We rent small automation cells by the week to assembly firms, and want a four-axis SCARA robot arm of our own for them. Renters program it themselves, run it into its limits, drag it about and send it back.

1. Volume is 300 a year. The arm, without control box, should cost about 4,500 euros to build.
2. Reach is 450 mm, working in to 160 mm from its own axis and to 110° each side of straight ahead. Vertical stroke is 150 mm, and the tool end must get down to the table top.
3. Rated load is 1 kg. It must also carry 40 N at low speed, press parts down with 100 N, and twist them home with 3 N m.
4. It moves 40 parts a minute at 1 kg: 300 mm of swing at full reach, with 50 mm up and down at each end.
5. It returns to a taught point within ±0.02 mm.
6. Our tables have four M8 threads on 110 x 130 mm. Guard roofs stand 800 mm above the table.
7. Our grippers clamp on a round 16 mm h6 end, up to 40 mm long, with a 10 mm hose through it. They also need eight 24 V lines and two 6 mm air lines on the arm.
8. Our control box runs on 220 V and feeds 800 W of motors. Its cable ends in a size 10B plug with 42 sockets and earth.
9. One technician lifts the arm from its case: 18 kg at most.
10. Use is dry and indoors, IP20.
11. Hitting the end of a swing at full speed must not damage the base or arms. Any cable loop outside the arm will be grabbed, and must take a 200 N sideways pull.
12. The tool must not drop when power is cut, and a user must be able to free it while the drives are stopped. Positions must survive three months in storage.
13. Cables to the moving arm must be changeable on site with hand tools, without crimping.
14. The maker is a precision machine shop with no gear-cutting machine. Tooling money is 30,000 euros in all.

---

**What 40 parts a minute asks of the shoulder**

Each cycle has 1.5 s. Stretched out, the outer arm with its drives comes to about 7.6 kg at 0.32 m, and the tool with its load to 1.6 kg at 0.45 m. With the inner arm that makes about 1.2 kg m² at the shoulder. A 300 mm swing at 450 mm is 0.67 rad. With 25 N m the arm accelerates at 25 / 1.2 = 21 rad/s², so one swing takes 2 x √(0.67 / 21) = 0.36 s. Four 50 mm lifts at 20 m/s² take 0.1 s each. Two swings and four lifts come to 1.1 s, which leaves 0.4 s for gripping and settling.

The 100 N press tilts the shoulder by 100 x 0.45 = 45 N m and the elbow by 22.5 N m.

**Equal arms, and only the shaft goes up and down**

Two arms of 225 mm with the elbow folded to 145° bring the tool to 2 x 225 x cos 72.5° = 135 mm from the axis. Arms of 300 and 150 mm at the same fold stop at 197 mm and miss the 160 mm.

Lifting the whole arm on the column would put about 12 kg, or 118 N, on the vertical drive before any pressing. I lift only a hollow 16 mm shaft in a bought ball screw spline. One nut screws it up and down, the other turns it. Its 11 mm bore takes the hose. The tool end travels from 144 mm above the table top to 6 mm below it.

The elbow motor stands on the elbow. A belt from the base would save its 0.9 kg there, but that is only 0.9 x 0.225² = 0.05 kg m² of 1.2, and belt stretch would go straight into the tool's position.

**Four drives within 800 W**

The motors are 400, 200, 100 and 100 W.

- **Shoulder:** a size 20 strain wave unit, 50:1, rated 25 N m and 56 N m peak. At 0.7 efficiency the motor gives 1.27 x 50 x 0.7 = 44 N m; a 200 W motor would give 22. The next smaller unit bears 64 N m of tilt, too little for fast stretched moves. This one bears 91.
- **Elbow:** size 17, 50:1, rated 16 N m. Turning 90° in 0.36 s needs 48 rad/s² x 0.21 kg m² = 10 N m.
- **Lift:** 16 mm lead behind a 30:40 belt gives 0.32 x 524 x 0.85 = 142 N rated, against 100 N. At 1 m/s the motor turns at 5,000 rpm; a 10 mm lead would need 8,000.
- **Roll:** two belt stages, 20:64 and 18:72, make 12.8:1 and 0.32 x 12.8 x 0.85 = 3.5 N m. A single stage from 18 teeth needs a wheel of 230, about 220 mm across, on an arm 104 mm wide.

Turning the spline nut alone would screw the shaft along, so the lift motor turns with every roll. At full lift and roll speed together it reaches about 6,200 rpm, so it is bought for 6,500.

Direct-drive joints and second encoders on the outputs would cut gearing error, but the cost aim rules them out. Each motor has one absolute encoder. One lithium cell keeps all four counting, and it sits on a door in the base.

**A base to cast, arms to mill**

The base fills a box of 204 x 150 x 149 mm. Milled from solid it would start as 12 kg of aluminium, and its room widens behind a ledge and under a roof where a cutter can't reach. It is sand-cast in A356 round one core, with 7 mm walls, then milled on its seats. Cast iron would add over 3 kg.

Both arms are milled from 6061 plate. Patterns for them would compete for tooling money with the cover's mould, and at 300 a year plate needs no tooling. The outer arm's floor serves as the flange between elbow motor and reducer. Seats for motor, reducer and spline nut are bored from one side in one set-up.

The cover is white flame-retardant ABS, 3 mm thick with 0.5° draft, from one mould. A pin in the mould forms its shaft hole and the 2 mm thick tube below it. Its window and rear slot are milled afterwards, which keeps the mould simple. The conduit's bracket and the flat plates are laser-cut sheet.

The pulleys are turned 6061. Their tooth gaps are single arcs 1.8 mm across, so a drill makes them and no gear cutter is needed. The shafts stand upright, so each pulley carries a lip under its belt.

**Stops that renters can hit**

A shoulder crash at 600°/s carries 0.5 x 1.2 x 10.5² = 66 J. Each arm stop is a urethane tyre on a tempered 42CrMo4 core. The tyre takes the drive's peak torque. In a crash the core bends at its neck, 10 mm thick at the shoulder and 8 mm at the elbow, before its 14 or 12 mm shank can hurt the seat. The bent core is then renewed. The shaft has urethane buffers 3 mm beyond each end of its stroke.

**Twelve lines over the top**

Eight cables, two earth wires and two air tubes go to the outer arm. Leading them through the joints would need hollow reducers, and a cable change would mean opening both joints. They run in one 34.5 mm conduit from the base to a gland beside the elbow axis.

That gland stands on steel sheet, not on the cover. If the two posts alone take the 200 N, each sees 100 N x 47 mm at its window, over 30 mm³: about 160 MPa, with S355 yielding at 355. A steel back screwed to the arm's rim helps them.

Every lead in the conduit has a plug or lug at both ends. The 10B insert is male, since the control box's side stays live. It is wired on the bench to ten keyed sockets behind the rear plate, and the leads have enough loop for that plate to come back 100 mm.

**Putting it together and opening it again**

The shoulder drive is built on its flange and lowered into the column. The inner arm follows. The outer arm is completed on the bench: elbow drive, spline nut, countershaft and roll motor, then the nut bracket, the shaft from below and the lift motor. It is bolted on through the inner arm. The loom follows, and the cover goes on last. With the elbow straight, the cover lifts off past the conduit.

**Check against the brief**

1. Cost: not costed. Milled arms, drilled pulley teeth, single encoders, no brakes on the arm joints, and motor plates and tension bars shared by two drives serve it. Before release the parts list must be priced against the 4,500 euros.
2. Reach 450 mm, inner radius 135 mm, shoulder ±125°, stroke 150 mm, table top passed by 6 mm: met. Folded back at the shoulder's end, the arm's nose would meet the conduit, so the controller must bar that corner. It lies behind the arm, outside the 110° asked for.
3. 40 N hanging, 100 N of pressing and 3 N m of twist: met by the drives' ratings, with 142 N and 3.5 N m. Under the full press the screw adds 100 x 0.016 / (2π) = 0.25 N m to the twist, which makes 3.25; for a moment the roll gives 5.2. The press's tilt of 45 and 22.5 N m compares with the 91 and 64 that the shoulder and elbow bearings take.
4. 40 parts a minute: 1.1 s of motion by estimate, to be tested.
5. ±0.02 mm: to be tested. One encoder step is 0.0004 mm at full reach, so the reducers decide it.
6. Table holes: met, with four of 9 mm on 110 x 130 mm. Height: met. The conduit's crown is at 630 mm with the arm ahead, and about 710 mm at most when its ends close up.
7. Gripper end and service lines: met, but only just. The h6 end is 44 mm long, and the screw's groove runs into it at 40.7 mm. On top of the arm are a socket with eight contacts and two unions for 6 mm tube.
8. Supply and plug: met, with 220 V motors of 400 + 200 + 100 + 100 = 800 W and a 10B insert of 42 pins and earth.
9. Mass: 15 to 16.5 kg by estimate, to be weighed.
10. IP20: met. The cover's 50 mm shaft hole alone would leave 17 mm round the shaft, and be open when the shaft is down; 12.5 mm is the limit. So a tube runs inside the cover, from the hole down to 3 mm above the cap on which the shaft's 36 mm top buffer lands. It is 48 mm wide at its lower end, which leaves 6 mm round that buffer.
11. Crash and 200 N pull: to be tested. After a crash the reducer must be checked too.
12. Drop: missed. The lift motor's brake holds the screw nut, but the roll has no brake, so only its friction stops the shaft from screwing itself down onto a hand. Before release the roll motor must get a holding brake too. That makes it about 34 mm longer, so the socket for the eight 24 V lines above it must move forward. Four leads also cross where the brake would stand, and only 23 mm would stay free between the longer motor and the release button. How the leads pass that motor, and how the brake board feeds a second brake, has to be worked out. Release by button: met, but it needs the control box's 24 V. Storage: met with a fresh cell. Even at 0.2 mA for each encoder, 2.4 Ah lasts 125 days.
13. Cable change: met. The leads unplug or unscrew at both ends, and the widest plug, 15 mm across, passes the glands' 30 mm bore.
14. Tooling: not costed. It goes on one set of patterns and one mould, and no gear cutter is needed. Both still need quotes to set against the 30,000 euros.

One more trade-off: with both arms swinging, the tool could pass 7 m/s. At 6 m/s the shoulder bearing would carry an estimated 86 of its 91 N m, and that margin is thin for an estimate. The outer arm's and the tool's weight make (7.6 x 0.32 + 1.6 x 0.45) x 9.81 = 31 N m of it, and the rest grows with the square of the speed. So the controller holds the tool to 5 m/s, where the bearing carries about 31 + 55 x (5 / 6)² = 69 N m. The 40 parts a minute need only 21 x 0.18 x 0.45 = 1.7 m/s. The limit must still be checked on the weighed arm, with the roll brake's 0.2 kg on it. The model doesn't have that brake yet, nor the socket moved forward for it.

design.py (build123d, millimetres) builds the pieces and their assembly, and ends with product, the parts list, where each made piece names the folder of its shop programs. Its other words: bodies: what moves as one, the first standing still; joins: how the copies of a body hold; joints: a tree, each at 0 in the pose drawn; stops: copies that meet at the end of a range; couples: gears, screws, belts and cables; cables: drawn only; order: each copy with the way it comes from, and how far; show: about six seconds of the product at work; stands: false if it is held, hung or bolted down; mounted: what a wall, door or bench holds; part_of: the larger machine; in_place: wound, tied or threaded where it sits; yearly: how many are made in a year; spec: the ratings, loads, sizes and flows of such a product; drives: what moves each axis; tools: tool points with their payload; unit: two parts of one bought reducer or screw; tolerances: datums, sizes and fits that matter, by piece. Part 1 of 4:

FILE: design.py
"""Four-axis SCARA robot, 450 mm reach, 150 mm stroke, 1 kg rated load.

The links, the cover and the nut bracket are drawn about their own joint axis, at their working height above the table.
"""
import functools
import math
from typing import NamedTuple

from build123d import *


# ---------------------------------------------------------------- axes
INNER_LENGTH = 225
OUTER_LENGTH = 225
ELBOW_ANGLE = -81
ROLL_ANGLE = -26
SHOULDER_RANGE, ELBOW_RANGE, ROLL_RANGE = 125, 145, 360
STROKE, OVERTRAVEL = 150, 3  # the buffers lie this far beyond each end of the stroke
REDUCTION = 50
LEAD = 16

# ---------------------------------------------------------------- shop standards
PITCH = {3: 0.5, 4: 0.7, 5: 0.8, 6: 1, 8: 1.25}
CLEARANCE = {3: 3.4, 4: 4.5, 5: 5.5, 6: 6.6, 8: 9}
CAP_HEAD = {3: 5.5, 4: 7, 5: 8.5, 6: 10, 8: 13}
BUTTON_HEAD = {2.5: 4.7, 3: 5.7, 4: 7.6}
HEX_KEY = {2.5: 2, 3: 2.5, 4: 3, 5: 4, 6: 5, 8: 6}
SUNK_HEAD = 6.7  # ISO 10642 M3
WASHER, PLAIN_WASHER, SPRING_WASHER = 9, 0.8, 1  # captive on M4 screws and nuts: across, and thick as clamped
LEAD_IN = 0.5
EDGE_BREAK = 0.3  # the mill takes this off the square edges that a hand meets
SLIP = 0.02  # a pilot is this much under its bore
SHEET = 2
DOWEL, DOWEL_LENGTH, DOWEL_SEAT = 4, 12, 3.98
CLINCH_HOLE, STUD_HOLE, CLINCH_NUT_HOLE = 4.2, 4, 5.4  # of the M3 standoff, the M4 stud and the M4 nut
STANDOFF = 6
BOARD = 1.6


def polar(radius, angle):
    return radius * math.cos(math.radians(angle)), radius * math.sin(math.radians(angle))


def bolt_circle(diameter, count, start=0.0, x=0.0):
    return [(x + u, v) for u, v in (polar(diameter / 2, start + k * 360 / count) for k in range(count))]


def both_sides(y, *xs):
    return [(x, side * y) for x in xs for side in (-1, 1)]


# ---------------------------------------------------------------- bought drives
class Motor(NamedTuple):
    frame: float
    length: float
    encoder: float  # length of the encoder's cap
    brake: float  # length of the brake's section
    ear: float
    pilot: float
    pilot_height: float
    circle: float
    screws: int
    screw: int
    shaft: float
    shaft_length: float
    radial_plugs: bool


# Flanges of the 60 and 40 mm servo frames
SHOULDER_MOTOR = Motor(60, 108, 24, 0, 8, 50, 3, 70, 4, 5, 14, 30, True)
ELBOW_MOTOR = Motor(60, 90, 24, 0, 8, 50, 3, 70, 4, 5, 14, 30, False)
LIFT_MOTOR = Motor(40, 116, 22, 34, 6, 30, 2.5, 46, 2, 4, 8, 25, True)
ROLL_MOTOR = Motor(40, 82, 22, 0, 6, 30, 2.5, 46, 2, 4, 8, 25, False)
MOTOR_KEY, MOTOR_KEY_LENGTH, MOTOR_KEY_AT, MOTOR_KEY_SUNK = 5, 20, 17, 3  # DIN 6885 A
MOTOR_FLAT = 3.5  # from the axis, on the 8 mm shafts
SHAFT_END_SCREW, SHAFT_END_THREAD = 5, 12  # in the ends of the 14 mm shafts
SOCKET = (14, 11, 12)
PLUG_NOSE, PLUG_GRIP = (10, 7, 9), 9
PLUG_KEYS = {"Power": 2, "Brake": 0, "Encoder": -3, "User": -1.5}  # where the key lies across the nose: no plug enters a coupling or a motor's socket of another kind


class Reducer(NamedTuple):
    flange: float
    flange_thickness: float
    body: float
    length: float
    pilot: float
    pilot_height: float
    circle: float
    screw: int
    cup: float
    race: float
    output: float
    output_circle: float
    output_screws: int
    output_screw: int
    o_ring: float


# Housed cup-type strain wave units of sizes 20 and 17
SHOULDER_GEAR = Reducer(93, 10, 72, 38, 56, 3, 82, 5, 50.8, 58, 45, 32, 8, 6, 62)
ELBOW_GEAR = Reducer(79, 8, 63, 37, 48, 2, 71, 4, 43.2, 49.5, 38, 27, 6, 5, 54)
GEAR_SCREWS, GEAR_SCREW_START = 8, 22.5
OUTPUT_PROUD, OUTPUT_PILOT, OUTPUT_WEB = 4, 2.5, 8
CUP_DEPTH, CUP_WALL = 22, 0.4
HUB, HUB_BACK, HUB_WEB = 24, 9, 3  # the wave generator's hub is bored blind: its web sets its depth on the shaft's end
CUP_RECESS = (12, 4)  # for the head of the shaft's end screw
O_CORD, O_GROOVE_WIDTH, O_GROOVE_DEPTH = 1.5, 2, 1.2
MOTOR_O_RING = 54  # keeps the grease from running down past the J1 motor's pilot

# ---------------------------------------------------------------- end stops of both arms: a urethane tyre of Shore 95 A on a solid steel core
class Stop(NamedTuple):
    diameter: float
    height: float
    head: float
    neck: float
    neck_length: float  # from the seat's mouth to the head
    shank: float
    depth: float  # of the shank's seat
    screw: int  # draws the shoulder's core out by its head; holds the elbow's in by its tail


# The tyre takes the drive's peak torque. A crash at full speed bends the core's neck, which holds and is then renewed.
# The shoulder's neck bends at 7.8 kN and its seat bears 14 kN; the elbow's bends at 5.9 kN and its seat bears 18 kN
SHOULDER_STOP, ELBOW_STOP = Stop(19, 20, 13, 10, 11, 14, 46, 6), Stop(17, 14, 10, 8, 7, 12, 26, 4)
NECK_FILLET, CORE_SUNK, TYRE_LIP, SEAT_FLOOR = 2, 0.5, 0.7, 4
CORE_PRESS, CORE_LAND, PULLER_DEPTH, TAIL_THREAD, STOP_VENT = 0.04, 12, 6, 9.5, 4

# ---------------------------------------------------------------- base
COLUMN, BASE_HEIGHT = 122, 149
BOX_WIDTH, BOX_END, BOX_BLEND = 96, -139, 12
FOOT_LENGTH, FOOT_WIDTH, FOOT_THICKNESS, FOOT_CORNER, FOOT_BLEND, FOOT_HEEL = 128, 150, 14, 10, 3, 6
DRAFT = 1  # on the foot's top and ends
TABLE_BOLTS = both_sides(65, -55, 55)
SPOT_FACE, SPOT_Z = 16, 12.5
TABLE_DOWELS, TABLE_DOWEL = both_sides(68, -41, 41), 6
BASE_EDGE = 1
MARK, MARK_HEIGHT = 3, 3  # zero marks
BASE_WALL, BASE_ROOF, BASE_SILL, REAR_FRAME, ROOM_FILLET = 7, 8, 11, 9, 4
LEDGE_Z, LEDGE_THICKNESS, LEDGE_HOLE = 124, 13, 90
WINDOW_WIDTH, WINDOW_Z, WINDOW_CORNER = 72, (16, 133), 8
HATCH_INSET, LID_INSET, LID_CORNER = 17, 6, 7  # opening and lid in the underside
LID_THICKNESS, LID_SEAT, LID_GAP = 3, 3.2, 0.3
LID_SCREWS = both_sides(37, -118, -62) + both_sides(35, 35)
REAR_INSET = 6
REAR_SCREWS = [(side * (BOX_WIDTH / 2 - REAR_INSET), z) for side in (-1, 1) for z in (REAR_INSET + 1, BASE_HEIGHT - REAR_INSET - 1)]
REAR_FACE = BOX_END - SHEET
FLANGE, FLANGE_PLAY, FLANGE_THICKNESS, FLANGE_RIM = 112, 0.2, 15, 12  # J1 motor flange
FLANGE_CIRCLE = 103
FLANGE_SCREWS, FLANGE_DOWEL = bolt_circle(FLANGE_CIRCLE, 8), polar(FLANGE_CIRCLE / 2, 22.5)
SHOULDER_GEAR_Z = LEDGE_Z + FLANGE_THICKNESS
SHOULDER_STOPS = both_sides(37, -101)  # the arm meets them at 126 degrees
STOP_BOSS, STOP_BOSS_Z = 26, BASE_HEIGHT - SHOULDER_STOP.depth - SEAT_FLOOR  # under the roof, round each stop's seat
BASE_GLAND_X = -114
GLAND_THREAD, GLAND_PITCH, GLAND_TAIL, GLAND_BORE = 36, 1.5, 10, 30
GLAND_BODY, GLAND_COLLAR, GLAND_COLLAR_HEIGHT, GLAND_SOCKET = 41, 44, 11, 12
GLAND_LATCH, BASE_LATCH_ANGLE, ARM_LATCH_ANGLE = (4, 10, 13), -20, -140  # the clip that locks the conduit in
BASE_GLAND_HEIGHT, ARM_GLAND_HEIGHT = 29, 45
CONDUIT = 34.5  # over its corrugations, which are drawn smooth

# Heavy connector of size 10B: flange 93 x 43, holes 83 x 32, cut-out 65 x 35
CONNECTOR_AT = (-13, 66)
CONNECTOR_FLANGE, CONNECTOR_HOLES, CONNECTOR_CUTOUT = (43, 93), (32, 83), (35, 65)
CONNECTOR_GASKET, CONNECTOR_FOOT, CONNECTOR_BODY, CONNECTOR_HEIGHT = 1.5, 4, (43, 73), 20
CONNECTOR_SEAL, CONNECTOR_FACE, GASKET_SQUEEZE = 28, 33, 0.3
SHROUD_WALL, SHROUD_DEPTH, CONTACT_PIN, CONTACT_LENGTH = 1.5, 8, 1.6, 7  # the insert's pins stand in a shroud, below its rim
LEVER_PIVOT, LEVER_HOOK, LEVER_CHEEK = (17.5, 12), (35, 23), (23, 27.5)
LEVER_RIVET, LEVER_BEAD = (8, 1), (3, 1)  # across, and high or deep
BASE_FITTINGS = [(25, 66), (25, 88)]  # behind the connector
FITTING_THREAD, FITTING_BARREL, FITTING_HEIGHT, FITTING_TAIL = 12, 11, 22, 14
# The insert is wired on the bench to ten couplings, in a plate on two spacers under the connector's lower screws
SPACER, SPACER_LENGTH, SPACER_THREAD = 7, 30, 9
SOCKET_PLATE_WIDTH, SOCKET_PLATE_ENDS, SOCKET_PLATE_CORNER = 41, (-46.5, 30.5), 4
COUPLING_COLUMN, COUPLING_ROW, COUPLING_PITCH, COUPLING_PLAY = 10, -31.5, 13.5, 0.2
COUPLING_PROUD, COUPLING_FLANGE, COUPLING_BARB = 9, (17, 2), 0.5
# Each lead's coupling: its kind, its column (near -1, far 1) and its row from below
COUPLINGS = {"shoulder power": ("Power", -1, 0), "roll power": ("Power", -1, 1), "lift encoder": ("Encoder", -1, 2), "lift power": ("Power", -1, 3), "roll encoder": ("Encoder", -1, 4),
             "shoulder encoder": ("Encoder", 1, 0), "elbow encoder": ("Encoder", 1, 1), "elbow power": ("Power", 1, 2), "user": ("User", 1, 3), "brake": ("Brake", 1, 4)}
SERVICE_PULL = 100  # every lead and tube has a loop that lets the rear plate come back this far
# The battery board comes out of the far wall on its door, clear of the connector's contacts
DOOR_AT, DOOR, DOOR_CORNER, DOOR_GAP = (-86, 58), (88, 74), 6, 0.3
DOORWAY, DOOR_SCREWS = (72, 58), both_sides(31.5, -38.5, 38.5)
BATTERY_BOARD = (66, 52)
BATTERY_HOLES = both_sides(22, -29, 29)
CELL_AT, CELL_HOLDER, CELL = (0, -8), (57, 17, 11), (14.5, 50.5)  # size AA
HOLDER_SCREWS, HOLDER_HOLE, HOLDER_FLOOR = [(-23.24, 6), (23.24, -6)], 2.64, 1  # Keystone 2460
ATTIC_X = -COLUMN / 2 - 2  # front wall of the room under the roof
BASE_EARTHS, EARTH_SPOT, EARTH_SPOT_DEPTH = [(11, 119), (-11, 119)], 20, 1.5  # on that wall: one for the supply's earth, one for the arm's
LUG_THICKNESS, LUG_SPREAD = 1, 20

# ---------------------------------------------------------------- inner arm
SHOULDER_HUB, ELBOW_HUB, WAIST_RADIUS = 118, 108, 900
SHOULDER_Z = (151, 195)
ELBOW_Z = (168.5, 207)
TOP_RAMP = (58, 156)
UNDER_RAMP, UNDER_START = (0, 165), 153.5
INNER_EDGE = 1
ELBOW_RING, ELBOW_RING_Z = 100, 213
SHOULDER_CAP, ELBOW_CAP, CAP_GAP = 106, 66, 0.3
CAP_CIRCLE = 54
STRIKER_X = 167
SHOULDER_OUTPUT_Z = SHOULDER_GEAR_Z + SHOULDER_GEAR.length
SHOULDER_SKIRT, SHOULDER_SKIRT_Z, SHOULDER_WELL = 100, 168, 45
CAP_POCKET, CAP_POCKET_Z = (68, 98), 180
ELBOW_SKIRT, ELBOW_SKIRT_Z, ELBOW_WELL = 84, 200, 40
GEAR_ROOM = 4  # on a reducer's diameter
BEAM_POCKETS = [(85, 190), (136, 196)]  # middle and ceiling
BEAM_POCKET, BEAM_POCKET_CORNER = (45, 84), 9

# ---------------------------------------------------------------- outer arm
ARM_WIDTH = 104
BAND_Z = (223, 269)
BAND_EDGE, BAND_EDGE_X, EDGE_PILOT = 3, 20, 2  # the lower edge is rounded, and runs out beside the boss
ELBOW_BOSS, ELBOW_BOSS_Z = 102, 214
ELBOW_GEAR_Z = ELBOW_BOSS_Z + ELBOW_GEAR.flange_thickness
ELBOW_OUTPUT_Z = ELBOW_GEAR_Z - ELBOW_GEAR.length
ELBOW_STOPS = both_sides(18, 62)  # they meet the striker at 151 degrees
RIM_WIDTH, RIM_Z, RIM_Y = 97.4, 281, 42  # the rim centres the cover and carries the drives
RIM_REAR = -42.5  # a flat for the conduit plate's back
TRAY_WIDTH, TRAY_NOSE, TRAY_CORNER, TRAY_Z = 74, 80, 14, 236
BRIDGE_X, BRIDGE_Z = (44, 72), BAND_Z[0] + ELBOW_STOP.depth + SEAT_FLOOR  # across the tray, round the seats of both stops
SUMP_X, SUMP_WIDTH, SUMP_Z = (84, 186), 36, 226.5
NUT_PAD_X, NUT_PAD_Z = 190, 240
ARM_EARTH = (120, RIM_Y)

COVER_Z, COVER_WALL, COVER_EDGE = 451, 3, 4
COVER_DRAFT = 0.5
COVER_CREST, COVER_NOSE_Z = 105, 406
COVER_SCREW_X, COVER_SCREW_Z = (32.5, 192.5), 275
COVER_HOLE = 50
TUBE_WALL, TUBE_GAP = 2, 3  # of the tube under that hole, which ends this far above the stop cap
# The window runs on down the cover's back to its rim: with the elbow straight, the cover lifts off past the conduit
COVER_WINDOW_X, COVER_WINDOW_WIDTH, COVER_WINDOW_CORNER, COVER_SLOT_X = (-70, 86), 48, 14, -38

# ---------------------------------------------------------------- ball screw spline, 16 mm with 16 mm lead
SHAFT, SHAFT_BORE, SHAFT_LENGTH, SHAFT_Z = 16, 11, 350, 107
TOOL_END, TOOL_FLAT = 44, (9, 20)  # tool end 16 h6
BALL_GROOVE, GROOVE_DEPTH, HELIX_START = 1.5, 0.7, 42
SNAP_WIRE, SNAP_GROOVE, SNAP_GAP, SNAP_DOWN = 1.6, 0.9, 3, 2  # snap ring DIN 7993 A 16, and its groove under the shaft's top
NUT_BODY, NUT_FLANGE, NUT_FLANGE_THICKNESS, NUT_CIRCLE = 48, 64, 6, 56
SPLINE_NUT, SPLINE_NUT_Z, SPLINE_NUT_CIRCLE = 36, (215, 254), 27
SCREW_NUT, SCREW_NUT_LENGTH, SCREW_NUT_CIRCLE, SCREW_NUT_PILOT = 32, 38, 25, 20
SPLINE_RING_Z, SCREW_RING_Z = (-13, NUT_FLANGE_THICKNESS), (-4, 21)  # the fixed rings, from their flanges' seats
NUT_CAP, NUT_CAP_Z, NUT_CAP_WALL = 44, 211, 3
NUT_CAP_FLANGE, NUT_CAP_CIRCLE = 68, 58


class Collar(NamedTuple):
    diameter: float
    height: float
    screw: int
    x: float  # of the screw, from the shaft's axis
    seat: float  # of its head, from the slit's middle


LOWER_COLLAR = Collar(36, 12, 4, 13, 8)
TOP_COLLAR = Collar(32, 6, 3, 11.5, 8)  # inside the top buffer
SLIT, HEAD_ROOM, CLAMP_ANGLE = 1.5, 0.5, -87
BUFFER, BUFFER_HEIGHT, BUFFER_GRIP = 36, 8, 0.4
# The top buffer lands on a cap that stands still, on a sleeve of urethane, Shore 85 A, on the fixed ring of the screw nut's bearing.
# From full speed the sleeve gives by 3 mm at 3.6 kN; the turning nut lies STOP_GIVE under the cap.
STOP_CAP, STOP_CAP_BORE, STOP_CAP_ROOF, STOP_CAP_RIM, STOP_GIVE = 54, 18, 3, 4, 5
NUT_BUFFER, NUT_BUFFER_BORE, NUT_BUFFER_SKIRT, NUT_BUFFER_FOOT = 54, 37, 7, 2
LOWER_COLLAR_Z = SHAFT_Z + TOOL_END
TOP_BUFFER_Z = SHAFT_Z + SHAFT_LENGTH - BUFFER_HEIGHT
LIFT_UP = NUT_CAP_Z - (LOWER_COLLAR_Z + LOWER_COLLAR.height + BUFFER_HEIGHT) - OVERTRAVEL
LIFT_DOWN = LIFT_UP - STROKE
STOP_CAP_Z = TOP_BUFFER_Z + LIFT_DOWN - OVERTRAVEL - STOP_CAP_ROOF
SCREW_NUT_Z = STOP_CAP_Z - STOP_GIVE - SCREW_NUT_LENGTH

# ---------------------------------------------------------------- belt drives, low-backlash profile 3GT
BELT_PITCH, PITCH_LINE, BELT_BACK = 3, 0.38, 1.26
BELT_TOOTH, TOOTH_CROWN, TOOTH_FLANK, FLANK_OFFSET = 1.14, 0.85, 1.52, 0.61  # the 3GT tooth: its height, two radii, and the flank's centre
TOOTH_GAP, TOOTH_DEPTH, TOOTH_TIP = 1.8, 1.16, 0.25  # the 3GT gap as one arc, with 0.02 of play across the tooth
WIDE_FACE, NARROW_FACE = 10, 7  # for belts 9 and 6 wide
LIP, LIP_THICKNESS = 2, 2  # the shafts stand upright: every pulley has a lip under its belt, and each small one has another above
SCREW_PULLEY_SEAT = 13
LIFT_TEETH, LIFT_BELT, LIFT_LEVEL = (30, 40), 237, SCREW_NUT_Z - SCREW_PULLEY_SEAT
FIRST_TEETH, FIRST_BELT, FIRST_LEVEL = (20, 64), 234, 265
SECOND_TEETH, SECOND_BELT, SECOND_LEVEL = (18, 72), 381, 252
PULLEY_HUB, PULLEY_HUB_LENGTH, PULLEY_PILOT, PULLEY_WEB, PULLEY_RECESS = 16, 7, 2, 6, 56
PULLEY_NOSE, PULLEY_NOSE_LENGTH, PULLEY_VENT = 14, 7, 3  # a motor's pulley is bored blind, and seats on the shaft's end
FLANGE_HUB, FLANGE_PRESS = 17, 0.04  # its lower lip is a flange, pressed onto the nose once the teeth are cut
FLANGE_BORE_FIT, PULLEY_NOSE_FIT = "H7", "js7"  # the press alone holds the flange, so it is tight at both limits
NUT_PULLEY_BORE, SCREW_PULLEY_NECK = 17, 31


def pulley_radius(teeth):
    return teeth * BELT_PITCH / (2 * math.pi) - PITCH_LINE


def centre_distance(teeth, belt):
    """Of two pulleys in a belt of that pitch length."""
    small, large = (z * BELT_PITCH / math.pi for z in teeth)
    b = belt - math.pi * (small + large) / 2
    return round((b + math.sqrt(b * b - 2 * (large - small) ** 2)) / 4, 1)


COUNTER_X = OUTER_LENGTH - centre_distance(SECOND_TEETH, SECOND_BELT)
ROLL_MOTOR_X = COUNTER_X - centre_distance(FIRST_TEETH, FIRST_BELT)
LIFT_MOTOR_X = OUTER_LENGTH - centre_distance(LIFT_TEETH, LIFT_BELT)

# Countershaft of the roll drive in two bearings 698
BEARING_BORE, BEARING_OUTSIDE, BEARING_WIDTH, BEARING_SPACER = 8, 19, 6, 7
BEARING_SEAT = BEARING_BORE + 0.006  # k5
SPACER_MATCH = 0.02  # each way on the length of both spacers, so that the end screw's force stays off the balls
INNER_SHOULDER, OUTER_SHOULDER, SHOULDER_HEIGHT = 11, 16.5, 1.5
HOUSING, HOUSING_CORNER, HOUSING_BARREL, HOUSING_Z = (42, 73), 4, 28, 227.5
HOUSING_TOP = HOUSING_Z + SHOULDER_HEIGHT + 2 * BEARING_WIDTH + BEARING_SPACER
HOUSING_SLOTS = both_sides(32, -14, 14)  # a key reaches them past the wheel
KEEPER, KEEPER_THICKNESS, KEEPER_SCREWS = (22, 36), 1, both_sides(14, 0)
COUNTER_TOP = FIRST_LEVEL + NARROW_FACE
COUNTER_KEY, COUNTER_KEY_LENGTH, COUNTER_KEY_Z, COUNTER_KEY_SUNK, KEYWAY_TO = 2, 16, 261, 1.2, 5  # DIN 6885 A
END_WASHER = 14

# Motor plates, tension bars and nut bracket
MOTOR_PLATE, MOTOR_PLATE_THICKNESS, MOTOR_PLATE_CORNER, SLOT_TRAVEL = (44, 95), 5, 3, 4
PLATE_SLOTS, PLATE_WINDOWS, PLATE_WINDOW = both_sides(RIM_Y, -14, 14), both_sides(30, 0), (28, 10)
BAR, BAR_OFFSET, JACK_Y, JACK_LENGTH = (7, 94, 8), 29, 35.5, 12
DECK_Z, DECK_THICKNESS, BRACKET_X, BRACKET_WIDTH = SCREW_NUT_Z + 6, 7, 136, 96
BRACKET_SCREWS = both_sides(RIM_Y, LIFT_MOTOR_X) + bolt_circle(87, 4, -45, OUTER_LENGTH)[:2]
BRACKET_DOWELS = both_sides(44, OUTER_LENGTH)
BELT_WINDOW_X = (178, 214)  # in both sides, where the lift belt's spans are seen and plucked
BRACKET_COUNTERBORE, BRACKET_COUNTERBORE_DEPTH, DECK_WINDOW = 7.5, 4.5, (44, 38)

# Conduit bracket
POST_X, POST_WIDTH, POST_Y, POST_FOOT, POST_HEIGHT = 8, 36, 32, 15, 160
FRAME_SHEET, FRAME_BEND = 3, 3  # of posts and plate
POST_HOLE_X, POST_SCREW_Z, POST_WINDOW, POST_WINDOW_Z = 11, 432, (16, 44), 42
TOP_PLATE_X, TOP_PLATE_Z, TOP_PLATE_SKIRT = (-31, 89), 447.5, 24
BACK_WIDTH, BACK_Z, BACK_SCREW_Y, BACK_HOLE, BACK_BLEND = COVER_WINDOW_WIDTH - 1, BAND_Z[1] + 0.5, 16, 4, 2  # the plate's back fills the cover's slot
BRAKE_BOARD, BRAKE_BOARD_Z = (34, 56), 106
BRAKE_HOLES = both_sides(24, -13, 13)
ARM_GLAND_X, ARM_FITTINGS = -5, both_sides(12, 27)
BUTTON_X, BUTTON_THREAD, BUTTON_HEIGHT, BUTTON_TAIL = 48, 16, 15, 22
USER_X, USER_THREAD, USER_PITCH, USER_HEIGHT, USER_TAIL = 72, 16, 1.5, 10, 12  # feed-through M12, IEC 61076-2-101, for the tool's valves and sensors
CORDSET, CORDSET_LENGTH, CORDSET_THREAD, CORDSET_DEPTH = 15, 30, 12, 8  # the M12 plug on its inner end
EARTH_STUD = (54, -20)

UP = (Align.CENTER, Align.CENTER, Align.MIN)
DOWN = (Align.CENTER, Align.CENTER, Align.MAX)


# ================================================================ shared features
def top(z):
    return Plane.XY.offset(z)


def under(z):
    """A face that looks down."""
    return Plane((0, 0, z), x_dir=(1, 0, 0), z_dir=(0, 0, -1))


def outline(points, plane=Plane.XZ):
    """A sketch through corner points; on XZ, the half section (radius, z) of a round piece."""
    with BuildSketch(plane) as sketch:
        with BuildLine():
            Polyline(*points, close=True)
        make_face()
    return sketch.sketch


def ring(inside, outside, z0, z1):
    return [(inside / 2, z0), (outside / 2, z0), (outside / 2, z1), (inside / 2, z1)]


def holes(face, points, diameter, depth):
    with Locations(face), Locations(*points):
        Cylinder(diameter / 2, depth, align=DOWN, mode=Mode.SUBTRACT)


def tapped(face, points, size, depth):
    """Blind threads, drilled two pitches deeper."""
    holes(face, points, size, depth)
    holes(face, points, size - PITCH[size], depth + 2 * PITCH[size])


def seat(face, point, diameter, depth):
    """A bore with a lead-in."""
    holes(face, [point], diameter, depth)
    with Locations(face), Locations(point):
        Cone(diameter / 2, diameter / 2 + LEAD_IN, LEAD_IN, align=DOWN, mode=Mode.SUBTRACT)


def stadium(width):
    """The plan of the outer arm and of what stands on it."""
    with BuildSketch() as plan:
        with Locations((OUTER_LENGTH / 2, 0)):
            SlotCenterToCenter(OUTER_LENGTH, width)
    return plan.sketch


def motor_holes(motor, x=0.0):
    return bolt_circle(motor.circle, motor.screws, 45, x)


def gear_holes(gear):
    return bolt_circle(gear.circle, GEAR_SCREWS, GEAR_SCREW_START)


def output_holes(gear, x=0.0):
    return bolt_circle(gear.output_circle, gear.output_screws, 0, x)


def o_groove(size, z0, z1):
    return ring(size + O_CORD - O_GROOVE_WIDTH, size + O_CORD + O_GROOVE_WIDTH, z0, z1)


def shifted(points, x):
    return [(x + u, v) for u, v in points]


# ================================================================ base
def base_plan(inset=0.0, end=BOX_END, corner=0.0):
    """Column and rear box."""
    with BuildSketch() as plan:
        Circle(COLUMN / 2 - inset)
        Rectangle(-end, BOX_WIDTH - 2 * inset, align=(Align.MAX, Align.CENTER))
        fillet(plan.vertices().filter_by(lambda v: end + 1 < v.X < -1 and abs(v.Y) > 1), BOX_BLEND + inset)
        if corner:
            fillet(plan.vertices().group_by(Axis.X)[0], corner)
    return plan.sketch


def lid_plan(gap=0.0):
    return base_plan(LID_INSET + gap, BOX_END + LID_INSET + 1 + gap, LID_CORNER - gap)


def base_body(stock=0.0):
    """The outside of the casting; stock stands on its top, underside and rear face."""
    rise = FOOT_WIDTH / 2 * math.tan(math.radians(DRAFT))
    half, side = FOOT_LENGTH / 2, FOOT_WIDTH / 2
    roof = outline([(-side, -stock), (side, -stock), (side, FOOT_THICKNESS), (0, FOOT_THICKNESS + rise), (-side, FOOT_THICKNESS)], Plane.YZ)
    with BuildSketch(top(-stock)) as foot:
        Polygon((half, -side), (half + rise, 0), (half, side), (-half, side), (-half - rise, 0), (-half, -side), align=None)
        fillet(foot.vertices().filter_by(lambda v: abs(v.Y) > 1), FOOT_CORNER)
        Rectangle(half + 2 * FOOT_HEEL, BOX_WIDTH - 0.2, align=(Align.MAX, Align.CENTER))
        fillet(foot.vertices().filter_by(lambda v: abs(abs(v.Y) - BOX_WIDTH / 2) < 0.2 and v.X > -half - FOOT_HEEL), FOOT_HEEL)
    with BuildPart() as body:
        extrude(roof, FOOT_LENGTH, both=True)
        extrude(top(-stock) * base_plan(end=BOX_END - stock), BASE_HEIGHT + 2 * stock)
        on_foot = lambda p: FOOT_THICKNESS + 0.05 < p.Z < FOOT_THICKNESS + rise + 0.1
        at_wall = lambda p: math.hypot(p.X, p.Y) < COLUMN / 2 + 0.1 or (p.X < 0 and BOX_WIDTH / 2 - 0.1 < abs(p.Y) < BOX_WIDTH / 2 + BOX_BLEND / 2)
        fillet(body.edges().filter_by(lambda e: all(on_foot(e @ t) and at_wall(e @ t) for t in (0, 0.5, 1))), FOOT_BLEND)
        extrude(foot.sketch + top(-stock) * base_plan(end=BOX_END - stock), BASE_HEIGHT + 2 * stock, dir=(0, 0, 1), mode=Mode.INTERSECT)
    return body.part


def attic_plan(bosses=()):
    """The room under the rear box's roof."""
    front = BOX_END + REAR_FRAME
    with BuildSketch() as plan:
        with Locations(((front + ATTIC_X) / 2, 0)):
            Rectangle(ATTIC_X - front, BOX_WIDTH - 2 * BASE_WALL)
        for at in bosses:
            with Locations(at):
                Circle(STOP_BOSS / 2, mode=Mode.SUBTRACT)
        fillet(plan.vertices().filter_by(lambda v: abs(v.Y) > BOX_WIDTH / 2 - BASE_WALL - 0.1), ROOM_FILLET + 2)
    return plan.sketch


def base_room(reach=0.0):
    """What the core leaves: the room, the hatch, the window and the hole for the motor, each running out by reach."""
    front, ceiling = BOX_END + REAR_FRAME, LEDGE_Z - LEDGE_THICKNESS
    with BuildPart() as room:
        extrude(top(BASE_SILL) * base_plan(BASE_WALL, front, ROOM_FILLET + 2), ceiling - BASE_SILL)
        fillet(room.edges().group_by(Axis.Z)[-1], ROOM_FILLET)
        fillet(room.edges().group_by(Axis.Z)[0], ROOM_FILLET / 2)
        with Locations((SHOULDER_STOPS[0][0], 0, STOP_BOSS_Z)):
            Box(STOP_BOSS + 4 * ROOM_FILLET, BOX_WIDTH, BASE_HEIGHT, align=UP, mode=Mode.SUBTRACT)
        with BuildPart() as attic:
            extrude(top(STOP_BOSS_Z) * attic_plan(SHOULDER_STOPS), BASE_HEIGHT - BASE_ROOF - STOP_BOSS_Z)
            fillet(attic.edges().group_by(Axis.Z)[-1], ROOM_FILLET)
        extrude(top(-reach) * base_plan(HATCH_INSET, BOX_END + HATCH_INSET - 2, LID_CORNER), BASE_SILL + reach)
        with BuildSketch(Plane.YZ.offset(BOX_END - reach)):
            with Locations((0, sum(WINDOW_Z) / 2)):
                RectangleRounded(WINDOW_WIDTH, WINDOW_Z[1] - WINDOW_Z[0], WINDOW_CORNER)
        extrude(amount=reach + REAR_FRAME + ROOM_FILLET)
        with Locations((0, 0, ceiling)):
            Cylinder(LEDGE_HOLE / 2, BASE_HEIGHT - ceiling + reach, align=UP)
    return room.part


REAR = Plane((BOX_END, 0, 0), x_dir=(0, -1, 0), z_dir=(-1, 0, 0))
EARTH_FACES = [Plane((ATTIC_X + EARTH_SPOT_DEPTH, *at), x_dir=(0, 0, -1), z_dir=(-1, 0, 0)) for at in BASE_EARTHS]
DOOR_FACE = Plane((DOOR_AT[0], BOX_WIDTH / 2, DOOR_AT[1]), x_dir=(1, 0, 0), z_dir=(0, 1, 0))


def door_plan(size, grow=0.0):
    with BuildSketch() as plan:
        RectangleRounded(size[0] + 2 * grow, size[1] + 2 * grow, DOOR_CORNER + grow)
    return plan.sketch


def stop_seats(face, points, stop, hole):
    """Bored for the cores; a hole for air or for a screw runs on through the floor."""
    for point in points:
        seat(face, point, stop.shank, stop.depth)
    holes(face, points, hole, stop.depth + SEAT_FLOOR)


def make_base():
    body, room = base_body(), base_room()
    with BuildPart() as base:
        add(body)
        chamfer(base.edges().group_by(Axis.Z)[-1].filter_by(lambda e: (e @ 0.5).X > BOX_END + 1), BASE_EDGE)
        add(room, mode=Mode.SUBTRACT)
        seat(top(BASE_HEIGHT), (0, 0), FLANGE, BASE_HEIGHT - LEDGE_Z)
        tapped(top(LEDGE_Z), FLANGE_SCREWS, 4, 9.5)
        holes(top(LEDGE_Z), [FLANGE_DOWEL], DOWEL_SEAT, DOWEL_LENGTH / 2)
        holes(top(BASE_HEIGHT), [(BASE_GLAND_X, 0)], GLAND_THREAD, BASE_ROOF + ROOM_FILLET)
        stop_seats(top(BASE_HEIGHT), SHOULDER_STOPS, SHOULDER_STOP, STOP_VENT)
        holes(top(BASE_HEIGHT), [(0, -COLUMN / 2)], MARK, MARK_HEIGHT)
        holes(top(2 * FOOT_THICKNESS), TABLE_BOLTS, SPOT_FACE, 2 * FOOT_THICKNESS - SPOT_Z)
        holes(under(0), TABLE_BOLTS, CLEARANCE[8], FOOT_THICKNESS)
        holes(under(0), TABLE_DOWELS, TABLE_DOWEL, FOOT_THICKNESS + 1)
        extrude(lid_plan(), LID_SEAT, mode=Mode.SUBTRACT)
        holes(under(LID_SEAT), LID_SCREWS, 3, BASE_SILL - LID_SEAT)
        tapped(REAR, REAR_SCREWS, 4, 9.5)
        extrude(DOOR_FACE * door_plan(DOOR, DOOR_GAP), -SHEET, mode=Mode.SUBTRACT)
        extrude(DOOR_FACE * door_plan(DOORWAY), -BASE_WALL, mode=Mode.SUBTRACT)
        holes(DOOR_FACE, DOOR_SCREWS, 3, BASE_WALL + 1)
        for face in EARTH_FACES:
            holes(face.offset(EARTH_SPOT_DEPTH), [(0, 0)], EARTH_SPOT, EARTH_SPOT_DEPTH)
            tapped(face, [(0, 0)], 4, 9.5)
    return base.part


def make_bottom_plate():
    with BuildPart() as plate:
        extrude(lid_plan(LID_GAP), LID_THICKNESS)
        with Locations(under(0)), Locations(*LID_SCREWS):
            CounterSinkHole(CLEARANCE[3] / 2, SUNK_HEAD / 2, counter_sink_angle=90)
    return plate.part


def make_battery_door():
    """Its outside on z = 0."""
    with BuildPart() as door:
        extrude(door_plan(DOOR), SHEET)
        holes(top(SHEET), DOOR_SCREWS, CLEARANCE[3], SHEET)
        holes(top(SHEET), BATTERY_HOLES, CLINCH_HOLE, SHEET)
    return door.part


def connector_holes(centre=(0, 0)):
    return [(centre[0] + u, centre[1] + v) for u, v in both_sides(CONNECTOR_HOLES[1] / 2, -CONNECTOR_HOLES[0] / 2, CONNECTOR_HOLES[0] / 2)]


def seen_from_behind(points):
    return [(-y, z) for y, z in points]


def make_rear_plate():
    """Flat, as seen from behind the robot."""
    centre = seen_from_behind([CONNECTOR_AT])[0]
    with BuildPart() as plate:
        with BuildSketch():
            RectangleRounded(BOX_WIDTH, BASE_HEIGHT, 2, align=(Align.CENTER, Align.MIN))
            with Locations(centre):
                RectangleRounded(*CONNECTOR_CUTOUT, 2, mode=Mode.SUBTRACT)
        extrude(amount=SHEET)
        holes(top(SHEET), REAR_SCREWS, CLEARANCE[4], SHEET)
        holes(top(SHEET), connector_holes(centre), CLEARANCE[4], SHEET)
        holes(top(SHEET), seen_from_behind(BASE_FITTINGS), FITTING_THREAD + 0.3, SHEET)
    return plate.part


SPACER_HOLES, NUT_HOLES = connector_holes()[::2], connector_holes()[1::2]


def coupling_at(lead):
    _, column, row = COUPLINGS[lead]
    return column * COUPLING_COLUMN, COUPLING_ROW + row * COUPLING_PITCH


def make_socket_plate():
    """Flat, about the connector's middle."""
    low, high = SOCKET_PLATE_ENDS
    with BuildPart() as plate:
        with BuildSketch():
            with Locations((0, (low + high) / 2)):
                RectangleRounded(SOCKET_PLATE_WIDTH, high - low, SOCKET_PLATE_CORNER)
            with Locations(*[coupling_at(lead) for lead in COUPLINGS]):
                RectangleRounded(SOCKET[0] + COUPLING_PLAY, SOCKET[1] + COUPLING_PLAY, 0.3, mode=Mode.SUBTRACT)
        extrude(amount=SHEET)
        holes(top(SHEET), SPACER_HOLES, CLEARANCE[4], SHEET)
    return plate.part


FLANGE_STEP = SHOULDER_GEAR.flange + 1
FLANGE_OUTSIDE = [((FLANGE - FLANGE_PLAY) / 2 - LEAD_IN, 0), ((FLANGE - FLANGE_PLAY) / 2, LEAD_IN), ((FLANGE - FLANGE_PLAY) / 2, FLANGE_RIM),
                  (FLANGE_STEP / 2, FLANGE_RIM), (FLANGE_STEP / 2, FLANGE_THICKNESS)]
FLANGE_SEAT_Z = FLANGE_THICKNESS - SHOULDER_GEAR.pilot_height - 0.5
FLANGE_INSIDE = [(SHOULDER_GEAR.pilot / 2 + LEAD_IN, FLANGE_THICKNESS), (SHOULDER_GEAR.pilot / 2, FLANGE_THICKNESS - LEAD_IN), (SHOULDER_GEAR.pilot / 2, FLANGE_SEAT_Z),
                 (SHOULDER_MOTOR.pilot / 2, FLANGE_SEAT_Z), (SHOULDER_MOTOR.pilot / 2, LEAD_IN), (SHOULDER_MOTOR.pilot / 2 + LEAD_IN, 0)]


def make_motor_flange():
    with BuildPart() as flange:
        revolve(outline(FLANGE_OUTSIDE + FLANGE_INSIDE), Axis.Z)
        revolve(outline(o_groove(SHOULDER_GEAR.o_ring, FLANGE_THICKNESS - O_GROOVE_DEPTH, FLANGE_THICKNESS)), Axis.Z, mode=Mode.SUBTRACT)
        revolve(outline(o_groove(MOTOR_O_RING, 0, O_GROOVE_DEPTH)), Axis.Z, mode=Mode.SUBTRACT)
        holes(top(FLANGE_THICKNESS), gear_holes(SHOULDER_GEAR), SHOULDER_GEAR.screw, FLANGE_THICKNESS)
        holes(top(FLANGE_RIM), FLANGE_SCREWS, CLEARANCE[4], FLANGE_RIM)
        holes(top(FLANGE_RIM), [FLANGE_DOWEL], DOWEL + 0.1, FLANGE_RIM)
        tapped(under(0), motor_holes(SHOULDER_MOTOR), SHOULDER_MOTOR.screw, 9.5)
    return flange.part


def tyre_profile(stop):
    """It is pushed on over the core's head, and its lip springs into the neck."""
    r, head, lip = stop.diameter / 2, stop.head / 2 + 0.05, stop.neck_length - LEAD_IN
    return ([(r, 0), (r, stop.height - LEAD_IN), (r - LEAD_IN, stop.height)],
            [(head, stop.height), (head, lip + LEAD_IN), (head - TYRE_LIP, lip - LEAD_IN), (head - TYRE_LIP, 0)])


def core_profile(stop, pressed):
    """Shank and head, before the neck is cut. The shank slides to the floor of its seat; a pressed one is tight over a short land."""
    slip, head, end = (stop.shank - SLIP) / 2, stop.head / 2, stop.height - CORE_SUNK
    r, land = (stop.shank + CORE_PRESS) / 2 if pressed else slip, -NECK_FILLET - CORE_LAND
    return [(slip - LEAD_IN, -stop.depth), (slip, 2 * LEAD_IN - stop.depth), *[(slip, land - 1), (r, land)] * pressed, (r, 0), (head, 0), (head, end - LEAD_IN), (head - LEAD_IN, end)]


def stop_core(stop, pressed):
    """The neck's lower fillet lies inside the seat, so that the neck bends from the seat's mouth on."""
    end = stop.height - CORE_SUNK
    with BuildPart() as core:
        revolve(outline([(0, -stop.depth), *core_profile(stop, pressed), (0, end)]), Axis.Z)
        with BuildSketch(Plane.XZ):
            with Locations((stop.neck / 2, -NECK_FILLET)):
                RectangleRounded(stop.shank, stop.neck_length + NECK_FILLET, NECK_FILLET, align=Align.MIN)
        revolve(axis=Axis.Z, mode=Mode.SUBTRACT)
        if pressed:
            tapped(top(end), [(0, 0)], stop.screw, PULLER_DEPTH)
        else:
            tapped(under(-stop.depth), [(0, 0)], stop.screw, TAIL_THREAD)
    return core.part


def turned(outside, inside):
    with BuildPart() as piece:
        revolve(outline(outside + inside), Axis.Z)
    return piece.part


def make_shoulder_stop():
    return turned(*tyre_profile(SHOULDER_STOP))


def make_shoulder_stop_core():
    return stop_core(SHOULDER_STOP, pressed=True)


def make_elbow_stop():
    return turned(*tyre_profile(ELBOW_STOP))


def make_elbow_stop_core():
    return stop_core(ELBOW_STOP, pressed=False)


# ================================================================ inner arm
def inner_arm_plan():
    """Two hubs and a hollow arc that touches both."""
    a, b = WAIST_RADIUS + SHOULDER_HUB / 2, WAIST_RADIUS + ELBOW_HUB / 2
    x = (a * a - b * b + INNER_LENGTH ** 2) / (2 * INNER_LENGTH)
    centre, elbow = Vector(x, math.sqrt(a * a - x * x)), Vector(INNER_LENGTH, 0)
    p, q = centre * (SHOULDER_HUB / 2 / a), elbow + (centre - elbow) * (ELBOW_HUB / 2 / b)
    waist = centre.Y - WAIST_RADIUS
    with BuildSketch() as plan:
        with BuildLine():
            ThreePointArc((p.X, p.Y), (-SHOULDER_HUB / 2, 0), (p.X, -p.Y))
            ThreePointArc((p.X, -p.Y), (x, -waist), (q.X, -q.Y))
            ThreePointArc((q.X, -q.Y), (INNER_LENGTH + ELBOW_HUB / 2, 0), (q.X, q.Y))
            ThreePointArc((q.X, q.Y), (x, waist), (p.X, p.Y))
        make_face()
    return plan.sketch


def make_inner_arm():
    elbow, rear, front = (INNER_LENGTH, 0), -SHOULDER_HUB, INNER_LENGTH + ELBOW_HUB
    side = [(rear, UNDER_START), (UNDER_RAMP[0], UNDER_START), (UNDER_RAMP[1], ELBOW_Z[0]), (front, ELBOW_Z[0]),
            (front, ELBOW_Z[1]), (TOP_RAMP[1], ELBOW_Z[1]), (TOP_RAMP[0], SHOULDER_Z[1]), (rear, SHOULDER_Z[1])]
    with BuildPart() as arm:
        extrude(top(SHOULDER_Z[0]) * inner_arm_plan(), ELBOW_Z[1] - SHOULDER_Z[0])
        extrude(outline(side), SHOULDER_HUB, both=True, mode=Mode.INTERSECT)
        flanks = arm.faces().filter_by(GeomType.CYLINDER)
        chamfer(flanks.edges().filter_by(lambda e: min((e @ 0).Z, (e @ 1).Z) > SHOULDER_Z[1] - 0.1), INNER_EDGE)
        with Locations((0, 0, SHOULDER_Z[0])):
            Cylinder(SHOULDER_HUB / 2, (SHOULDER_Z[1] - SHOULDER_Z[0]) / 2, align=UP)
        with Locations((*elbow, ELBOW_Z[1])):
            Cylinder(ELBOW_RING / 2, ELBOW_RING_Z - ELBOW_Z[1], align=UP)
        # shoulder: room for the reducer, seat of its output, well for the screws, seat of the cap
        holes(under(SHOULDER_Z[0]), [(0, 0)], SHOULDER_SKIRT, SHOULDER_SKIRT_Z - SHOULDER_Z[0])
        holes(under(SHOULDER_SKIRT_Z), [(0, 0)], SHOULDER_GEAR.body + GEAR_ROOM, SHOULDER_OUTPUT_Z - OUTPUT_PILOT - SHOULDER_SKIRT_Z)
        seat(under(SHOULDER_OUTPUT_Z - OUTPUT_PILOT), (0, 0), SHOULDER_GEAR.output, OUTPUT_PILOT)
        holes(under(SHOULDER_OUTPUT_Z), output_holes(SHOULDER_GEAR), CLEARANCE[SHOULDER_GEAR.output_screw], OUTPUT_WEB)
        holes(top(SHOULDER_Z[1]), [(0, 0)], SHOULDER_WELL, SHOULDER_Z[1] - SHOULDER_OUTPUT_Z - OUTPUT_WEB)
        holes(top(SHOULDER_Z[1]), [(0, 0)], SHOULDER_CAP + 2 * CAP_GAP, SHEET)
        revolve(outline(ring(*CAP_POCKET, CAP_POCKET_Z, SHOULDER_Z[1])), Axis.Z, mode=Mode.SUBTRACT)
        tapped(top(SHOULDER_Z[1] - SHEET), bolt_circle(CAP_CIRCLE, 3), 4, 7.5)
        # elbow: the same, upside down
        holes(top(ELBOW_RING_Z), [elbow], ELBOW_SKIRT, ELBOW_RING_Z - ELBOW_SKIRT_Z)
        holes(top(ELBOW_SKIRT_Z), [elbow], ELBOW_GEAR.body + GEAR_ROOM, ELBOW_SKIRT_Z - ELBOW_OUTPUT_Z - OUTPUT_PILOT)
        seat(top(ELBOW_OUTPUT_Z + OUTPUT_PILOT), elbow, ELBOW_GEAR.output, OUTPUT_PILOT)
        holes(top(ELBOW_OUTPUT_Z), output_holes(ELBOW_GEAR, INNER_LENGTH), CLEARANCE[ELBOW_GEAR.output_screw], OUTPUT_WEB)
        holes(under(ELBOW_Z[0]), [elbow], ELBOW_WELL, ELBOW_OUTPUT_Z - OUTPUT_WEB - ELBOW_Z[0])
        holes(under(ELBOW_Z[0]), [elbow], ELBOW_CAP + 2 * CAP_GAP, SHEET)
        tapped(under(ELBOW_Z[0] + SHEET), bolt_circle(CAP_CIRCLE, 3, 0, INNER_LENGTH), 4, 7.5)
        for x, ceiling in BEAM_POCKETS:
            with BuildSketch(top(ceiling)):
                with Locations((x, 0)):
                    RectangleRounded(*BEAM_POCKET, BEAM_POCKET_CORNER)
            extrude(amount=SHOULDER_Z[0] - ceiling, mode=Mode.SUBTRACT)
        tapped(top(ELBOW_Z[1]), [(STRIKER_X, 0)], 8, 14)
        holes(top(SHOULDER_Z[0] + MARK_HEIGHT), [(0, -SHOULDER_HUB / 2)], MARK, MARK_HEIGHT)
        holes(top(ELBOW_RING_Z), [(INNER_LENGTH, -ELBOW_RING / 2)], MARK, MARK_HEIGHT)
    return arm.part


def cap(diameter):
    with BuildPart() as disc:
        Cylinder(diameter / 2, SHEET, align=UP)
        holes(top(SHEET), bolt_circle(CAP_CIRCLE, 3), CLEARANCE[4], SHEET)
    return disc.part


def make_shoulder_cap():
    return cap(SHOULDER_CAP)


def make_elbow_cap():
    return cap(ELBOW_CAP)


# ================================================================ outer arm
def rim_plan():
    with BuildSketch() as plan:
        add(stadium(RIM_WIDTH))
        with Locations((RIM_REAR, 0)):
            Rectangle(RIM_WIDTH, RIM_WIDTH, align=(Align.MAX, Align.CENTER), mode=Mode.SUBTRACT)
    return plan.sketch


def tray_plan(rear=-TRAY_WIDTH / 2):
    with BuildSketch() as plan:
        with Locations((rear, 0)):
            Rectangle(OUTER_LENGTH - rear, TRAY_WIDTH, align=(Align.MIN, Align.CENTER))
        fillet(plan.vertices().group_by(Axis.X)[0], TRAY_CORNER)
        with Locations((OUTER_LENGTH, 0)):
            Circle(TRAY_NOSE / 2)
        fillet(plan.vertices().filter_by(lambda v: NUT_PAD_X < v.X < OUTER_LENGTH), TRAY_CORNER)
    return plan.sketch


def well_plan(rear, front, width=TRAY_WIDTH):
    with BuildSketch() as plan:
        with Locations(((rear + front) / 2, 0)):
            RectangleRounded(front - rear, width, TRAY_CORNER)
    return plan.sketch

def tray_pockets():
    """Name, plan, top and floor of each step of the tray."""
    return [("tray", tray_plan(), RIM_Z, BRIDGE_Z),
            ("elbow motor's well", well_plan(-TRAY_WIDTH / 2, BRIDGE_X[0]), BRIDGE_Z, TRAY_Z),
            ("tray ahead of the bridge", tray_plan(BRIDGE_X[1]), BRIDGE_Z, NUT_PAD_Z),
            ("floor", well_plan(BRIDGE_X[1], NUT_PAD_X), NUT_PAD_Z, TRAY_Z),
            ("sump", well_plan(*SUMP_X, SUMP_WIDTH), TRAY_Z, SUMP_Z)]


POST_SCREWS = both_sides(RIM_Y, POST_X - POST_HOLE_X, POST_X + POST_HOLE_X)
RIM_THREADS = POST_SCREWS + shifted(PLATE_SLOTS, ROLL_MOTOR_X) + BRACKET_SCREWS + [ARM_EARTH]
NUT_SCREWS = bolt_circle(NUT_CIRCLE, 6, 30, OUTER_LENGTH)
NUT_CAP_SCREWS = bolt_circle(NUT_CAP_CIRCLE, 3, 0, OUTER_LENGTH)


def bar_screws(motor_x):
    return both_sides(RIM_Y, motor_x + BAR_OFFSET)


def flank(side, width):
    """The near (-1) or far (1) side of the outer arm; its x is the arm's x."""
    return Plane((0, side * width / 2, COVER_SCREW_Z), x_dir=(1, 0, 0), z_dir=(0, side, 0))


RIM_FACE = Plane((RIM_REAR, 0, COVER_SCREW_Z), x_dir=(0, -1, 0), z_dir=(-1, 0, 0))
BACK_SCREWS = [(-BACK_SCREW_Y, 0), (BACK_SCREW_Y, 0)]


def band():
    """The outer arm's outside, under the cover."""
    pilot = EDGE_PILOT / 2
    with BuildPart() as run_out:
        with BuildSketch(Plane.XZ):
            Rectangle(pilot + BAND_EDGE, BAND_EDGE, align=Align.MIN)
            with Locations((pilot + BAND_EDGE, BAND_EDGE)):
                Circle(BAND_EDGE, mode=Mode.SUBTRACT)
        revolve(axis=Axis.Z)
    with BuildPart() as sharp:
        extrude(top(BAND_Z[0]) * stadium(ARM_WIDTH), BAND_EDGE)
        split(bisect_by=Plane.YZ.offset(BAND_EDGE_X), keep=Keep.BOTTOM)
        with Locations(top(BAND_Z[0])), Locations(*both_sides(ARM_WIDTH / 2 + pilot, BAND_EDGE_X)):
            add(run_out.part, mode=Mode.SUBTRACT)
    with BuildPart() as body:
        extrude(top(BAND_Z[0]) * stadium(ARM_WIDTH), BAND_Z[1] - BAND_Z[0])
        fillet(body.edges().group_by(Axis.Z)[0], BAND_EDGE)
        add(sharp.part)
    return body.part


def make_outer_arm():
    nose, outside = (OUTER_LENGTH, 0), band()
    with BuildPart() as arm:
        add(outside)
        extrude(top(BAND_Z[1]) * rim_plan(), RIM_Z - BAND_Z[1])
        chamfer(arm.edges().group_by(Axis.Z)[-1], LEAD_IN)
        with Locations((0, 0, ELBOW_BOSS_Z)):
            Cylinder(ELBOW_BOSS / 2, BAND_Z[0] - ELBOW_BOSS_Z, align=UP)
        for _, plan, high, low in tray_pockets():
            extrude(top(low) * plan, high - low, mode=Mode.SUBTRACT)
        # elbow: the floor is the flange between motor and reducer
        holes(under(ELBOW_BOSS_Z), [(0, 0)], ELBOW_GEAR.flange + 1, ELBOW_GEAR.flange_thickness)
        seat(under(ELBOW_GEAR_Z), (0, 0), ELBOW_GEAR.pilot, TRAY_Z - ELBOW_GEAR_Z)
        seat(top(TRAY_Z), (0, 0), ELBOW_MOTOR.pilot, ELBOW_MOTOR.pilot_height + 0.5)
        revolve(outline(o_groove(ELBOW_GEAR.o_ring, ELBOW_GEAR_Z, ELBOW_GEAR_Z + O_GROOVE_DEPTH)), Axis.Z, mode=Mode.SUBTRACT)
        tapped(under(ELBOW_GEAR_Z), gear_holes(ELBOW_GEAR), ELBOW_GEAR.screw, 9.5)
        tapped(top(TRAY_Z), motor_holes(ELBOW_MOTOR), ELBOW_MOTOR.screw, 9.5)
        stop_seats(under(BAND_Z[0]), ELBOW_STOPS, ELBOW_STOP, CLEARANCE[ELBOW_STOP.screw])
        holes(top(ELBOW_BOSS_Z + MARK_HEIGHT), [(0, -ELBOW_BOSS / 2)], MARK, MARK_HEIGHT)
        # nose: seat of the spline nut, recess of its cap
        seat(top(NUT_PAD_Z), nose, NUT_BODY, NUT_PAD_Z - BAND_Z[0])
        holes(under(BAND_Z[0]), [nose], NUT_CAP_FLANGE + 0.2, NUT_CAP_WALL)
        holes(top(NUT_PAD_Z), NUT_SCREWS, 4, NUT_PAD_Z - BAND_Z[0])
        tapped(under(BAND_Z[0] + NUT_CAP_WALL), NUT_CAP_SCREWS, 3, 6.5)
        tapped(top(TRAY_Z), shifted(HOUSING_SLOTS, COUNTER_X), 4, 9.2)
        tapped(top(RIM_Z), RIM_THREADS, 4, 9.5)
        tapped(top(RIM_Z), bar_screws(ROLL_MOTOR_X), 3, 9.5)
        holes(top(RIM_Z), BRACKET_DOWELS, DOWEL_SEAT, DOWEL_LENGTH / 2)
        for side in (-1, 1):
            holes(flank(side, RIM_WIDTH), [(x, 0) for x in COVER_SCREW_X], 4, (RIM_WIDTH - TRAY_WIDTH) / 2)
        holes(RIM_FACE, BACK_SCREWS, 3, -RIM_REAR - TRAY_WIDTH / 2)
    return arm.part


def cover_body(inset):
    """The cover's outside, or with an inset the room in it: a flat top that falls in an arc to the nose."""
    rear, run, fall = -ARM_WIDTH, OUTER_LENGTH + ARM_WIDTH / 2 - COVER_CREST, COVER_Z - COVER_NOSE_Z
    radius = (run * run + fall * fall) / (2 * fall)
    with BuildPart() as body:
        extrude(top(BAND_Z[1]) * stadium(ARM_WIDTH - 2 * inset), COVER_Z - BAND_Z[1] + 1, taper=COVER_DRAFT)
        with BuildSketch(Plane.XZ):
            with Locations((COVER_CREST, COVER_Z - radius)):
                Circle(radius - inset)
            with Locations((rear, BAND_Z[0])):
                Rectangle(COVER_CREST - rear, COVER_Z - inset - BAND_Z[0], align=Align.MIN)
        extrude(amount=ARM_WIDTH, both=True, mode=Mode.INTERSECT)
        crown = lambda e: min((e @ 0).Z, (e @ 1).Z) > COVER_NOSE_Z - 2 * COVER_WALL and not (abs((e @ 0.5).X - COVER_CREST) < 0.1 and abs((e @ 0.5).Y) < 1)
        fillet(body.edges().filter_by(crown), COVER_EDGE - inset)
    return body.part


def shaft_tube(wall=0.0):
    """The cover's tube round the shaft, or without a wall the room in it; it narrows downward, so that the mould's pin leaves it upward."""
    foot, r = STOP_CAP_Z + STOP_CAP_ROOF + TUBE_GAP, COVER_HOLE / 2 + wall
    length = COVER_Z - foot
    with BuildPart() as tube:
        with Locations((OUTER_LENGTH, 0, foot)):
            Cone(r - length * math.tan(math.radians(COVER_DRAFT)), r, length, align=UP)
    return tube.part


def cover_shell():
    """As it leaves the mould."""
    outside, room, tube, pin = cover_body(0), cover_body(COVER_WALL), shaft_tube(TUBE_WALL), shaft_tube()
    with BuildPart() as core:
        add(room)
        add(tube, mode=Mode.SUBTRACT)
    with BuildPart() as shell:
        add(outside)
        chamfer(shell.edges().group_by(Axis.Z)[0], LEAD_IN)
        add(core.part, mode=Mode.SUBTRACT)
        add(pin, mode=Mode.SUBTRACT)
    return shell.part


def cover_window_plan():
    with BuildSketch() as plan:
        with Locations((sum(COVER_WINDOW_X) / 2, 0)):
            RectangleRounded(COVER_WINDOW_X[1] - COVER_WINDOW_X[0], COVER_WINDOW_WIDTH, COVER_WINDOW_CORNER)
    return plan.sketch


def make_cover():
    shell = cover_shell()
    with BuildPart() as cover:
        add(shell)
        extrude(top(COVER_Z) * cover_window_plan(), -COVER_WALL, mode=Mode.SUBTRACT)
        with Locations((COVER_SLOT_X, 0, BAND_Z[1])):
            Box(ARM_WIDTH, COVER_WINDOW_WIDTH, COVER_Z - BAND_Z[1], align=(Align.MAX, Align.CENTER, Align.MIN), mode=Mode.SUBTRACT)
        for side in (-1, 1):
            holes(flank(side, ARM_WIDTH), [(x, 0) for x in COVER_SCREW_X], CLEARANCE[4], COVER_WALL + 1)
    return cover.part


def bracket_plan():
    with BuildSketch() as plan:
        with Locations((BRACKET_X, 0)):
            Rectangle(OUTER_LENGTH - BRACKET_X, BRACKET_WIDTH, align=(Align.MIN, Align.CENTER))
        fillet(plan.vertices().group_by(Axis.X)[0], 3)
        with Locations((OUTER_LENGTH, 0)):
            Circle(BRACKET_WIDTH / 2)
    return plan.sketch


def tunnel_plan():
    """The way of the lift belt under the deck, open at the rear."""
    with BuildSketch() as plan:
        with Locations(((OUTER_LENGTH + BRACKET_X) / 2, 0)):
            SlotCenterToCenter(OUTER_LENGTH - BRACKET_X, TRAY_WIDTH - 2)
    return plan.sketch


def deck_window_plan():
    with BuildSketch() as plan:
        with Locations((LIFT_MOTOR_X + 2, 0)):
            RectangleRounded(DECK_WINDOW[0] - 2, DECK_WINDOW[1], 14)
    return plan.sketch
